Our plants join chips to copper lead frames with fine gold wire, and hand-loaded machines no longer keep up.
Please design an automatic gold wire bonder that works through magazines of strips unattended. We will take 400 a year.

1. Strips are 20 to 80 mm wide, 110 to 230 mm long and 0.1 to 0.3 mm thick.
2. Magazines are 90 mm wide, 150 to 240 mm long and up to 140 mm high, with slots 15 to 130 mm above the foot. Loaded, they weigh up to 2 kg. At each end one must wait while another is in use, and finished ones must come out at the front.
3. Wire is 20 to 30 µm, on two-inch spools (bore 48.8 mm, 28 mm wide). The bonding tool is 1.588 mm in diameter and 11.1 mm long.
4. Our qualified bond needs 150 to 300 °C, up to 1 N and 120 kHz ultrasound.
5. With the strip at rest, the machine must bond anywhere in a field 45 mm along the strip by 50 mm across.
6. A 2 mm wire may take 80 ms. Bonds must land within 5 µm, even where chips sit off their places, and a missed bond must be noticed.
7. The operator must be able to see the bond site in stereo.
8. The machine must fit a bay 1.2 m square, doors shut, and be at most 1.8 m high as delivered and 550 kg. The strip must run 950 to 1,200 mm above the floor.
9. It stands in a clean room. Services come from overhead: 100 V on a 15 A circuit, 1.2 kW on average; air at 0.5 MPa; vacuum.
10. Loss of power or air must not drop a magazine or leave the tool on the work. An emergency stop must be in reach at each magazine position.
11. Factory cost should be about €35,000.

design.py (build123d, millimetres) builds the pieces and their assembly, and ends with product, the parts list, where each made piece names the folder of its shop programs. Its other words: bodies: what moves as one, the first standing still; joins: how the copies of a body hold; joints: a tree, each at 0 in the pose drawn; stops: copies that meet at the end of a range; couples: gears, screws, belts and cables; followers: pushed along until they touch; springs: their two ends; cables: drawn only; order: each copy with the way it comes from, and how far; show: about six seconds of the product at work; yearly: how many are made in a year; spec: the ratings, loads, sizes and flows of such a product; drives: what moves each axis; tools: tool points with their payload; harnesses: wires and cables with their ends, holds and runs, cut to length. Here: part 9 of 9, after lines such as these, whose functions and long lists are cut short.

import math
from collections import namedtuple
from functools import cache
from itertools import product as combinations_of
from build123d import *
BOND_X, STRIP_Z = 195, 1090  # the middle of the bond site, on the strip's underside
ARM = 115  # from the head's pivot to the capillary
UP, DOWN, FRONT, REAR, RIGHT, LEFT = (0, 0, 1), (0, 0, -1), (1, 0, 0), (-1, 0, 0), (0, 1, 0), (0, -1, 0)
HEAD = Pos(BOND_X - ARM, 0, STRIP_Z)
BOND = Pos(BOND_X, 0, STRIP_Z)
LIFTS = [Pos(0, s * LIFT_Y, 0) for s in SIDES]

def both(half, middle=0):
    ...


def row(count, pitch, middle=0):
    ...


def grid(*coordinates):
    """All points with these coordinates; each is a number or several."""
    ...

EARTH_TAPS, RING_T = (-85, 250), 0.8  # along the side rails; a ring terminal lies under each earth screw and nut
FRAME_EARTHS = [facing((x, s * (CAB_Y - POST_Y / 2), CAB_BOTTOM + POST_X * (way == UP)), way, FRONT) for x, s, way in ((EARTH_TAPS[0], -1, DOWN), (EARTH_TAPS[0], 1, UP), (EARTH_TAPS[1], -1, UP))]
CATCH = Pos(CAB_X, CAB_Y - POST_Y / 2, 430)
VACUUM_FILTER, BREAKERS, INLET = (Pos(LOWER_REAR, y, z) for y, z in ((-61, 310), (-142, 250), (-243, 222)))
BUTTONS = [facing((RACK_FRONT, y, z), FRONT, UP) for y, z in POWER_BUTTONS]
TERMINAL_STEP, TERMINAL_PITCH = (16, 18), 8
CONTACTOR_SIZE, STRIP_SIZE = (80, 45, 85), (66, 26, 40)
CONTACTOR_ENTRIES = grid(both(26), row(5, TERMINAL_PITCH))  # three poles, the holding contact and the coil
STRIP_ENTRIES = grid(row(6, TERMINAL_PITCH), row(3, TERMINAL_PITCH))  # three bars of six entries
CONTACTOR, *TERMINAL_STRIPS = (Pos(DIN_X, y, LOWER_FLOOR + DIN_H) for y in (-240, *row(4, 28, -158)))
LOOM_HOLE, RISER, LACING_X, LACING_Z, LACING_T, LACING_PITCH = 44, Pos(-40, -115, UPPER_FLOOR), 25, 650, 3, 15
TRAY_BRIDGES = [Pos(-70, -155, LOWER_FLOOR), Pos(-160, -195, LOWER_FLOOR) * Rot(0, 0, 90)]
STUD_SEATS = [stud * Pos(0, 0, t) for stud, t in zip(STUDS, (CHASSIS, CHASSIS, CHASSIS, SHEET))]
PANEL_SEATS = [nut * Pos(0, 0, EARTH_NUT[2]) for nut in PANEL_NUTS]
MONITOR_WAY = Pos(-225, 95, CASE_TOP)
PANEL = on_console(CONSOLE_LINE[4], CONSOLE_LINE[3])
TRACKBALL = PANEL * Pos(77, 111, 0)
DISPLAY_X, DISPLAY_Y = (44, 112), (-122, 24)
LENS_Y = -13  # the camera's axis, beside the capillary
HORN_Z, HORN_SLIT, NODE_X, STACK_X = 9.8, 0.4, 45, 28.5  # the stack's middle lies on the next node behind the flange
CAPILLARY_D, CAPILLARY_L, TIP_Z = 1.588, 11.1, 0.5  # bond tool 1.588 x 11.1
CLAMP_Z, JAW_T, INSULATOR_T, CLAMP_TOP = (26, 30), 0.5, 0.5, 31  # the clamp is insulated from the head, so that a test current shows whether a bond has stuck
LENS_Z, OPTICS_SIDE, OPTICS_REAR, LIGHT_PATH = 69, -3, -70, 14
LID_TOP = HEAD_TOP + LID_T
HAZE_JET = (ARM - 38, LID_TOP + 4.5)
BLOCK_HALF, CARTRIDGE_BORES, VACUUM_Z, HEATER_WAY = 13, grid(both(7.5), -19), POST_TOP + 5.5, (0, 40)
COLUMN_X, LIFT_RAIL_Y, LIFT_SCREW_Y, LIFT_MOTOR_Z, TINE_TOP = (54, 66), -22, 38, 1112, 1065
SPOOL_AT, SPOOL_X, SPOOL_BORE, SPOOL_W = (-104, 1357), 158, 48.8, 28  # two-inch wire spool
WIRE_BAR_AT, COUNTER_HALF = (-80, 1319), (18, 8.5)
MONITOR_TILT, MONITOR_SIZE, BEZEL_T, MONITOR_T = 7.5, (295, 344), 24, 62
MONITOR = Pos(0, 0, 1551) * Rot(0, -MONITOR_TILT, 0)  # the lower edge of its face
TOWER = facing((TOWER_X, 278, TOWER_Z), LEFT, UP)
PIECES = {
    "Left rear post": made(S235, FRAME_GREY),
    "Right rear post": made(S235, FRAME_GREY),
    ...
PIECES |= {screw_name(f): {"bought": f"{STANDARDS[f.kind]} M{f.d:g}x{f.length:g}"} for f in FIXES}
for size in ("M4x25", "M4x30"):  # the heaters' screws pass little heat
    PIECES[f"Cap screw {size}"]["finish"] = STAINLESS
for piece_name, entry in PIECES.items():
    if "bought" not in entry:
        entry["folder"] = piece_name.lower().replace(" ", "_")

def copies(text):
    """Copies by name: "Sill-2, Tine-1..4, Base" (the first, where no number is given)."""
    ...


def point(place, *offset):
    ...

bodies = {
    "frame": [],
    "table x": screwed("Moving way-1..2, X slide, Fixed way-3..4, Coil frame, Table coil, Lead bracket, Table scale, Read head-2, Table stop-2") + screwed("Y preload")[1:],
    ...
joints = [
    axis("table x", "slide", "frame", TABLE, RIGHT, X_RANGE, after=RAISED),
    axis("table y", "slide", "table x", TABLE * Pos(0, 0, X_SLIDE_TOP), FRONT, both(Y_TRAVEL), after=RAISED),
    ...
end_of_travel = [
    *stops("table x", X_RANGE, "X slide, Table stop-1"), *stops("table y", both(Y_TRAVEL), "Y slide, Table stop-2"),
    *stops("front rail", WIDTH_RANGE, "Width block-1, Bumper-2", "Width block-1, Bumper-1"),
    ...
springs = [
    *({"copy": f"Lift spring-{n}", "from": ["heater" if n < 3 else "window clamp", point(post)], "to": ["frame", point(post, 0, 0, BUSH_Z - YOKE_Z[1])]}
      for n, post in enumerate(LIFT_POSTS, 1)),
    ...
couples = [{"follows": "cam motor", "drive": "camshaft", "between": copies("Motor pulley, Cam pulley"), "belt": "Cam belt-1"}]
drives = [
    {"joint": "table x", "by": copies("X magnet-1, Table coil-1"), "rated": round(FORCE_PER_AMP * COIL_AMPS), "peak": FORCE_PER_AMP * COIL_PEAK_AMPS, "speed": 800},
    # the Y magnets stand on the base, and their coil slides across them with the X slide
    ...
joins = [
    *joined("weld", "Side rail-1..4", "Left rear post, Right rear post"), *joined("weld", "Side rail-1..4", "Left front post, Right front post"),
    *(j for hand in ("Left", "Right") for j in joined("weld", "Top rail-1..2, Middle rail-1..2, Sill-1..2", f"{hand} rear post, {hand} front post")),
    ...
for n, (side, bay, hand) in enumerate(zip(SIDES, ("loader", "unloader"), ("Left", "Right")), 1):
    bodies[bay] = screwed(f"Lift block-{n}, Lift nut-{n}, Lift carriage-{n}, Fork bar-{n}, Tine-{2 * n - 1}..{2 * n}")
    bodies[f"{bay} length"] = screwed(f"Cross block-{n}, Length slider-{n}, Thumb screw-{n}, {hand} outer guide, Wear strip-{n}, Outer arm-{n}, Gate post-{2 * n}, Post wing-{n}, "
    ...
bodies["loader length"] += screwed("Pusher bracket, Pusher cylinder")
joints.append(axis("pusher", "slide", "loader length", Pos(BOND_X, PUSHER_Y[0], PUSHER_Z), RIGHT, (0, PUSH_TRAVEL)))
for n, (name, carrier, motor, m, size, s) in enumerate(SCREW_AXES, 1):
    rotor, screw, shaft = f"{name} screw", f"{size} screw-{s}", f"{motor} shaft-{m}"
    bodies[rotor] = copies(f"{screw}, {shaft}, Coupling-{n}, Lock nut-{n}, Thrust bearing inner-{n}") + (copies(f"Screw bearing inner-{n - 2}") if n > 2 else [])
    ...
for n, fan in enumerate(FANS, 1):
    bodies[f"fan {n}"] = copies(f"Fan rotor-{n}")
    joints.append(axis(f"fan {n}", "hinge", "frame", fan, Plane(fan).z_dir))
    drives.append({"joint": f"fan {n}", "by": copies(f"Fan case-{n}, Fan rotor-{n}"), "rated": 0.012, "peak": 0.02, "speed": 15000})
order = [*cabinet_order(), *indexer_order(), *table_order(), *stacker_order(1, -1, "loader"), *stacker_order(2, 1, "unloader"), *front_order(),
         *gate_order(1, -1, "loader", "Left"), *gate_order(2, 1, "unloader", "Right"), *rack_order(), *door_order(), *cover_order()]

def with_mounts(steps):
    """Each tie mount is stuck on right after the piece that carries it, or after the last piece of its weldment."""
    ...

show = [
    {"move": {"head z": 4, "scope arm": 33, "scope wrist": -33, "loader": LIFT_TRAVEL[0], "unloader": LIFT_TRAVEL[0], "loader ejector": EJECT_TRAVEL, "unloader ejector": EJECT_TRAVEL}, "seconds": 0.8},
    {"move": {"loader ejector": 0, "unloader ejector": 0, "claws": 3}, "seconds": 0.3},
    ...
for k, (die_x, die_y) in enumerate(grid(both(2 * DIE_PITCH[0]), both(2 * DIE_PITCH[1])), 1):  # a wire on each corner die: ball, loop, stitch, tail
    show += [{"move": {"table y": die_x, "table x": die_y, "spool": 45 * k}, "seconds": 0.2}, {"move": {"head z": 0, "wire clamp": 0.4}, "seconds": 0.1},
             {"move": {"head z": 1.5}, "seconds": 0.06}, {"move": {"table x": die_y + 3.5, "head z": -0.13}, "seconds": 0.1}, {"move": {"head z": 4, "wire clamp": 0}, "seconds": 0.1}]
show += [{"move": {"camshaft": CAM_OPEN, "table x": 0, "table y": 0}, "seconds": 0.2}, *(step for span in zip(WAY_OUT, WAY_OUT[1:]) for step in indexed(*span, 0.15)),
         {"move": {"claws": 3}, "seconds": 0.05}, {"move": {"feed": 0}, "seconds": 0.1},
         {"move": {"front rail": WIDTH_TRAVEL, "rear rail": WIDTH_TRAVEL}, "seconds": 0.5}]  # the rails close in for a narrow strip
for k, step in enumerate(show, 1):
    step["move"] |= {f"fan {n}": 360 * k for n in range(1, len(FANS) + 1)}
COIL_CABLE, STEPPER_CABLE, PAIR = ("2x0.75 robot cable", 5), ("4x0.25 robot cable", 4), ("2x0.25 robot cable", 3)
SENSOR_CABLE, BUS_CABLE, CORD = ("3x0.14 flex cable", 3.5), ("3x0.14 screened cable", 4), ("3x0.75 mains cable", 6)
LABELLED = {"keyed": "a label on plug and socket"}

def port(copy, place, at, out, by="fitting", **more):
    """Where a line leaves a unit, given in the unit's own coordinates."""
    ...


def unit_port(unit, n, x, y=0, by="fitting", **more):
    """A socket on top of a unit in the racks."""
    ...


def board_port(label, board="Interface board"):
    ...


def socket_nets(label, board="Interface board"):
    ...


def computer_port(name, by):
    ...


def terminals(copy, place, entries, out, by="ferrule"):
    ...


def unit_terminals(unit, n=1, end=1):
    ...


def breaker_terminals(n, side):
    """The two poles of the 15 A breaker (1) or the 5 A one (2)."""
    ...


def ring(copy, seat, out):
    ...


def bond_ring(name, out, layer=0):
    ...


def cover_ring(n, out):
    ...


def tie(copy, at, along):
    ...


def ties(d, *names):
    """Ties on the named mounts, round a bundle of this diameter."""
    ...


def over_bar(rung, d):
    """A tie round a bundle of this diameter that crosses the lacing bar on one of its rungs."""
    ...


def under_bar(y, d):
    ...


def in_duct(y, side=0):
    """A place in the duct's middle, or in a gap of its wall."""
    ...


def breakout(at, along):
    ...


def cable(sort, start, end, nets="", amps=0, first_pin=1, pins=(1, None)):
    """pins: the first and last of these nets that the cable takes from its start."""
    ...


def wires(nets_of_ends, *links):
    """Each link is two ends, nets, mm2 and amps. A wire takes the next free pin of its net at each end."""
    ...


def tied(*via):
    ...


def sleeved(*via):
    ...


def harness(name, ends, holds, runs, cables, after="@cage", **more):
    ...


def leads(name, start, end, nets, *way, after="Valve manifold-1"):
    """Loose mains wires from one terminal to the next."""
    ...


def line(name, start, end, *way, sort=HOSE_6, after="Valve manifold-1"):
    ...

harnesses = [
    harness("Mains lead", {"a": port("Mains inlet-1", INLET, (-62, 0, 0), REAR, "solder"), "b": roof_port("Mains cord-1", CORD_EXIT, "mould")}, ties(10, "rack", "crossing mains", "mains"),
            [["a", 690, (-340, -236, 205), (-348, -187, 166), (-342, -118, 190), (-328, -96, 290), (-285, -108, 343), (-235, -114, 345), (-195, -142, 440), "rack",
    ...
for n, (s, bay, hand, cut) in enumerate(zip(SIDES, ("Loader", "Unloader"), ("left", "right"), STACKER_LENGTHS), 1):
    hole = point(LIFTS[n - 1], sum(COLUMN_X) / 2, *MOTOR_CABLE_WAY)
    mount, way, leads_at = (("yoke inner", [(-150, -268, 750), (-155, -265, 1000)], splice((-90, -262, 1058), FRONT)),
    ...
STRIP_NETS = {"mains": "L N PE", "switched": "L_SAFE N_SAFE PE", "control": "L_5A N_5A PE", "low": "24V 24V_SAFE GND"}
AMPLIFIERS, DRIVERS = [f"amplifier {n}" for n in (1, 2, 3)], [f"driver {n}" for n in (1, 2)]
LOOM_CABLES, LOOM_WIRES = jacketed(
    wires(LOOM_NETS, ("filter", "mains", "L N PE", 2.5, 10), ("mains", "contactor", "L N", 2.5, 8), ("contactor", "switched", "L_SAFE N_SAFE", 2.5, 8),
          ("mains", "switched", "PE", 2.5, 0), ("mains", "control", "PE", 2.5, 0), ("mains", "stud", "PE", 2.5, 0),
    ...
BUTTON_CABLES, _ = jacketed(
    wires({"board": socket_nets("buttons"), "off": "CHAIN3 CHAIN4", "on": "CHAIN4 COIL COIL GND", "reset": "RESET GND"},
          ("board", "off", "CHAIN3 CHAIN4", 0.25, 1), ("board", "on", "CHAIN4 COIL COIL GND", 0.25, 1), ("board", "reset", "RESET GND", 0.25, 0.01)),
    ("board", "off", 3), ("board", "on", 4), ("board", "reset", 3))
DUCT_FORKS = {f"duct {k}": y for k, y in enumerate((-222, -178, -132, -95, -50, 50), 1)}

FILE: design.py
harnesses += [
    harness("Inlet", {"inlet": terminals("Mains inlet-1", INLET, grid(18, row(3, TERMINAL_PITCH), 0), FRONT, "screw"), "line": breaker_terminals(1, "line"),
                      "stud": ring("Earth stud-1", STUD_SEATS[0], RIGHT)}, {},
            [sleeved("inlet", 165, (-150, -205, 255), "line"), ["inlet", 160, (-185, -205, 205), (-203, -160, 180), "stud"]], [], "Valve manifold-1",
            wires=wires({"inlet": "L_IN N_IN PE", "line": "L_IN N_IN", "stud": "PE"}, ("inlet", "line", "L_IN N_IN", 2.5, 10), ("inlet", "stud", "PE", 2.5, 0))),
    harness("Filter", {"load": breaker_terminals(1, "load"), "filter": unit_terminals("Noise filter", end=-1), "stud": ring("Earth stud-1", STUD_SEATS[0] * Pos(0, 0, RING_T), LEFT)},
            {"bridge": tie("Lower tray-1", point(TRAY_BRIDGES[1], 0, 0, 8), RIGHT)},
            [sleeved("load", 115, (-150, -150, 190), "bridge", 75, "filter"), ["stud", 105, "filter"]], [], "Valve manifold-1",
            wires=wires({"filter": "L_15A N_15A PE", "load": "L_15A N_15A", "stud": "PE"}, ("load", "filter", "L_15A N_15A", 2.5, 10), ("stud", "filter", "PE", 2.5, 0))),
    harness("Rack loom",
            {**{strip: terminals(f"Terminal strip-{n}", TERMINAL_STRIPS[n - 1], [(*entry, STRIP_SIZE[2]) for entry in STRIP_ENTRIES], UP) for n, strip in enumerate(STRIP_NETS, 1)},
             "contactor": terminals("Contactor-1", CONTACTOR, [(*entry, CONTACTOR_SIZE[2]) for entry in CONTACTOR_ENTRIES], UP),
             "filter": unit_terminals("Noise filter"), "line": breaker_terminals(2, "line"), "load": breaker_terminals(2, "load"),
             "48 V": unit_terminals("Motor supply"), "24 V": unit_terminals("Control supply"), "heaters": unit_terminals("Heater controller"), "manifold": unit_terminals("Valve manifold"),
             **{end: unit_terminals("Servo amplifier", n) for n, end in enumerate(AMPLIFIERS, 1)}, **{end: unit_terminals("Stepper driver", n) for n, end in enumerate(DRIVERS, 1)},
             "interface": board_port("power"), "coil": board_port("contactor"), "bus": board_port("heaters"), "valves": board_port("valves"),
             "ultrasonic": board_port("power", "Ultrasonic board"), "computer": computer_port("mains", "C13"), "stud": ring("Earth stud-3", STUD_SEATS[2], LEFT)},
            {**{name: breakout(in_duct(y), RIGHT) for name, y in DUCT_FORKS.items()}, "bridge": tie("Lower tray-1", point(TRAY_BRIDGES[0], 0, 0, 9), FRONT),
             "riser": breakout(point(RISER, 0, 0, 50), UP), "bar 1": under_bar(-85, 11), "bar 2": under_bar(30, 8)},
            [*({"via": [a, DUCT_FORKS[b] - DUCT_FORKS[a], b], "in": "Duct-1"} for a, b in zip(DUCT_FORKS, list(DUCT_FORKS)[1:])),
             ["filter", 120, in_duct(-245, -1), "duct 1"], tied("contactor", 240, (110, -243, 280), (80, -245, 200), in_duct(-248, 1), "duct 1"),
             ["mains", 185, (120, -195, 235), in_duct(-203, 1), "duct 2"], ["switched", 185, (120, -168, 235), in_duct(-162, 1), "duct 3"],
             ["control", 190, (120, -148, 235), in_duct(-152, 1), "duct 3"], ["low", 185, (120, -116, 235), in_duct(-116, 1), "duct 4"],
             sleeved("line", 180, "bridge", 110, in_duct(-155, -1), "duct 3"), sleeved("load", 140, "bridge"),
             ["duct 5", 160, in_duct(-20, 1), "heaters"], ["duct 6", 150, in_duct(85, 1), "24 V"], tied("duct 6", 260, in_duct(160), in_duct(190, 1), "48 V"),
             ["duct 5", 180, in_duct(-20, -1), (-12, -5, 205), (10, 25, 215), "manifold"],
             tied("duct 4", 400, in_duct(-72, -1), (-45, -85, 240), point(RISER), "riser"),
             ["riser", 190, (0, -135, 600), "bar 1", 120, "bar 2", 105, "amplifier 1", 85, "amplifier 2", 75, "amplifier 3"], ["bar 1", 125, "driver 1", 70, "driver 2"],
             ["bar 1", 115, "computer"], ["riser", 145, (-70, -160, 520), "stud"], ["riser", 155, "interface"], ["riser", 165, "coil"], ["riser", 180, "bus"], ["riser", 195, "valves"], ["riser", 165, "ultrasonic"]],
            [cable(CORD, "computer", "control", STRIP_NETS["control"], 2, 16), cable(BUS_CABLE, "bus", "heaters", socket_nets("heaters"), 0.05),
             cable(("10x0.14 flex cable", 5), "valves", "manifold", socket_nets("valves"), 0.25), *LOOM_CABLES], "@lower rack", wires=LOOM_WIRES),
    leads("Frame earth", ring("Earth stud-2", STUD_SEATS[1], FRONT), ring("Earth screw-5", FRAME_EARTHS[2], RIGHT), "PE", 215, (362, -275, 175), (350, -303, 180), (285, -303, 175), after="Earth screw-5"),
    leads("Door earth", ring("Earth stud-2", STUD_SEATS[1] * Pos(0, 0, RING_T), RIGHT), ring("Earth stud-4", STUD_SEATS[3], RIGHT), "PE", 280, (335, -215, 230), after="Door pin-2"),
    leads("Left panel earth", ring("Earth screw-1", PANEL_SEATS[0], FRONT), ring("Earth screw-3", FRAME_EARTHS[0], LEFT), "PE", 320,
          (-180, -306, 180), (-180, -305, 140), (-177, -320, 93), (-165, -366, 100), (-105, -372, 98), after="@Left panel"),
    leads("Right panel earth", ring("Earth screw-2", PANEL_SEATS[1], FRONT), ring("Earth screw-4", FRAME_EARTHS[1], REAR), "PE", 200, (-165, 325, 235), after="@Right panel"),
    leads("Base earth", bond_ring("Frame bond", RIGHT), bond_ring("Base bond", LEFT), "PE", 255, (-292, -236, 800), (-300, -212, 920), after="@console"),
    leads("Cage earth", bond_ring("Frame bond", LEFT, 1), bond_ring("Left bond", DOWN), "PE", 155, (-305, -322, 785), after="@console"),
    leads("Left cover earth", bond_ring("Left bond", UP, 1), cover_ring(1, UP), "PE", 220, (-330, -335, 1000), (-290, -345, 1030), after="@console"),
    leads("Right cover earth", bond_ring("Right bond", UP, 1), cover_ring(2, UP), "PE", 220, (-330, 335, 1000), (-290, 345, 1030), after="@console"),
    leads("Top cover earth", bond_ring("Roof bond", RIGHT), cover_ring(3, RIGHT), "PE", 220, (-325, 25, 1365), (-270, 30, 1370), after="@console"),
    leads("Rear cover earth", bond_ring("Right bond", DOWN), cover_ring(4, DOWN), "PE", 220, (-322, 335, 795), (-325, 265, 790), after="@console"),
    harness("Front controls", {"board": board_port("buttons"), "door": board_port("door"), "catch switch": port("Door catch-1", CATCH, (20, 0, 20), UP, "lead"),
                               **{end: terminals(f"Power button-{n}", BUTTONS[n - 1], grid(both(4), both(4), -40), DOWN, "screw") for n, end in enumerate(("on", "off", "reset"), 1)}},
            {**ties(6, "buttons"), **ties(3, "lintel", "catch")},
            [tied("board", 285, (320, -110, 580), "buttons"), ["door", 305, (320, -120, 580), "buttons"], tied("buttons", 220, (318, 120, 596), "on"), ["buttons", 225, (316, 120, 582), "off"],
             ["buttons", 135, "reset"], ["buttons", 230, (348, 110, 655), "lintel", 165, (348, 295, 680), "catch", 172, (366, 333, 540), "catch switch"]],
            [cable(PAIR, "door", "catch switch", socket_nets("door"), 1), *BUTTON_CABLES], "Door catch-1"),
    harness("Console", {"keypad": port("Keypad-1", PANEL, (sum(DISPLAY_X) / 2, 0, -14), DOWN, "lead"), "trackball": port("Trackball-1", TRACKBALL, (0, 0, -38), DOWN, "lead"),
                        **{f"{end} plug": computer_port(end, "USB-A") for end in ("keypad", "trackball")}},
            {**ties(7, "console"), "fork": breakout((228, 40, 670), RIGHT)},
            [["keypad", 225, "console"], ["trackball", 120, "console"], ["console", 480, (400, 157, 845), (310, 157, 838), (240, 159, 800), (228, 160, 748), (226, 120, 680), "fork"],
             ["fork", 105, "keypad plug"], ["fork", 105, "trackball plug"]],
            [cable(("USB cable", 4), end, f"{end} plug") | {"amps": 0.2} for end in ("keypad", "trackball")], "@console"),
    harness("Roof", {"outlet": computer_port("outlet", "C13"), "video": computer_port("video", "D-sub 9"), "board": board_port("tower"),  # the video plug has a 9-pin plug's shell
                     **{end: port("Monitor-1", MONITOR, (-232, y, -MONITOR_T), DOWN, "lead") for end, y in (("power", 92), ("picture", 98))},
                     "tower": port("Signal tower-1", TOWER, (0, 0, 0), DOWN, "lead")},
            {**ties(11, "roof", "roof high", "roof low"), "bar": over_bar(1, 11), "way": breakout(point(MONITOR_WAY, 0, 0, 8), UP)},
            [["power", 46, "way"], ["picture", 46, "way"], ["tower", 290, (-218, 308, 1440), (-245, 250, 1440), (-235, 135, 1440), "way"],
             tied("way", 235, (-185, 95, 1320), "roof", 300, (-150, 315, 1320), "roof high", 302, (-168, 350, 1050), "roof low", 635, (-222, 280, 750), (-190, 170, 680), (-70, 30, 670), "bar"),
             ["bar", 195, (85, -50, 625), "outlet"], ["bar", 215, (115, -45, 625), "video"], ["bar", 375, "board"]],
            [cable(CORD, "outlet", "power", STRIP_NETS["control"], 0.3), cable(("9x0.08 screened cable", 5), "video", "picture"),
             cable(("4x0.25 cable", 4), "board", "tower", socket_nets("tower"), 0.1)], "Monitor-1"),
    harness("Serial link", {"a": computer_port("serial", "D-sub 9"), "b": board_port("computer", "Ultrasonic board")}, {}, [["a", 160, (150, -55, 540), "b"]],
            [cable(("6x0.08 screened cable", 4), "b", "a", socket_nets("computer", "Ultrasonic board"), 0.05)], "Lacing bar-1"),

    harness("Board link", {"a": board_port("bus", "Ultrasonic board"), "b": board_port("bus")}, {}, [["a", 225, "b"]], [cable(BUS_CABLE, "a", "b", socket_nets("bus"), 0.05)], "Lacing bar-1"),
]
# the drives' field bus goes from the computer through each driver and amplifier in turn
DRIVE_BUS = [("Stepper driver", 1, 240), ("Stepper driver", 2, 70), ("Servo amplifier", 1, 95), ("Servo amplifier", 2, 80), ("Servo amplifier", 3, 80)]
bus_out = computer_port("drives", "RJ45")
for k, (unit, n, length) in enumerate(DRIVE_BUS, 1):
    harnesses.append(line(f"Drive link {k}", bus_out, unit_port(unit, n, 52, -8, "RJ45", **LABELLED), length, sort=("Cat6", 3.8), after="Lacing bar-1"))
    bus_out = unit_port(unit, n, 52, 8, "RJ45", **LABELLED)
GOLD_WIRE = [("frame", (SPOOL_X + SPOOL_W / 2, SPOOL_AT[0] - 20, SPOOL_AT[1] - 16), (0, 1, -1)), ("frame", (188, WIRE_BAR_AT[0], WIRE_BAR_AT[1] + 3.2), RIGHT),
             ("frame", (BOND_X, -58, 1272), RIGHT), ("frame", (BOND_X, -22, 1290), RIGHT), ("frame", (BOND_X, 0, 1232), DOWN),
             ("table y", (BOND_X, 0, STRIP_Z + 94), DOWN), ("table y", (BOND_X, 0, STRIP_Z + 66), DOWN),
             ("head z", (BOND_X, 0, STRIP_Z + CLAMP_TOP), DOWN), ("head z", (BOND_X, 0, STRIP_Z + TIP_Z), DOWN)]

product = {
    "name": "Automatic gold wire ball bonder",
    "yearly": 400,
    "pieces": PIECES,
    "bodies": bodies,
    "joins": joins,
    "joints": joints,
    "stops": end_of_travel,
    "couples": couples,
    "followers": [{"joint": "heater", "between": copies("Cam roller-1, Heater cam"), "toward": -1},
                  {"joint": "window clamp", "between": copies("Cam roller-2, Clamp cam"), "toward": -1}],
    "springs": springs,
    "drives": drives,
    "harnesses": harnesses,
    "cables": [{"d": 0.025, "finish": "brass", "through": [[body, list(at), list(way)] for body, at, way in GOLD_WIRE]}],
    "tools": [{"on": "Capillary-1", "at": point(HEAD, ARM, 0, TIP_Z), "payload_kg": 0.16},  # the bond force
              *({"on": f"Fork bar-{n}", "at": point(lift, BOND_X, 0, TINE_TOP), "payload_kg": 5} for n, lift in enumerate(LIFTS, 1))],
    "order": list(with_mounts(order)),
    "show": show,
    "spec": {"size": [990, 1080, 1590], "grams": 450000, "volts": 100, "watts": 1000, "bar": 5, "range_c": [150, 350],
             "hot": dict.fromkeys(copies("Cartridge-1..4, Heater block, Side heater-1..2"), 350),
             "flows": [{"of": "air", "bar": 2, "in": point(HEAD, ARM, OPTICS_SIDE + 7, 87), "out": point(HEAD, ARM, 0, 93), "bore": 1.5},
                       {"of": "air", "bar": 2, "in": point(HEAD, HAZE_JET[0], OPTICS_SIDE - 1, HAZE_JET[1]), "out": point(HEAD, HAZE_JET[0], LENS_Y, LID_TOP + 1), "bore": 1.2},
                       {"of": "air", "bar": 0.74, "in": point(BOND, 0, 0, -1), "out": point(BOND, -11, 0, VACUUM_Z), "bore": 1}],
             "mates": [["Horn-1", "bond horn", point(HEAD, ARM, 0, HORN_Z - 1.8), list(DOWN)], ["Capillary-1", "bond tool"]]},
}
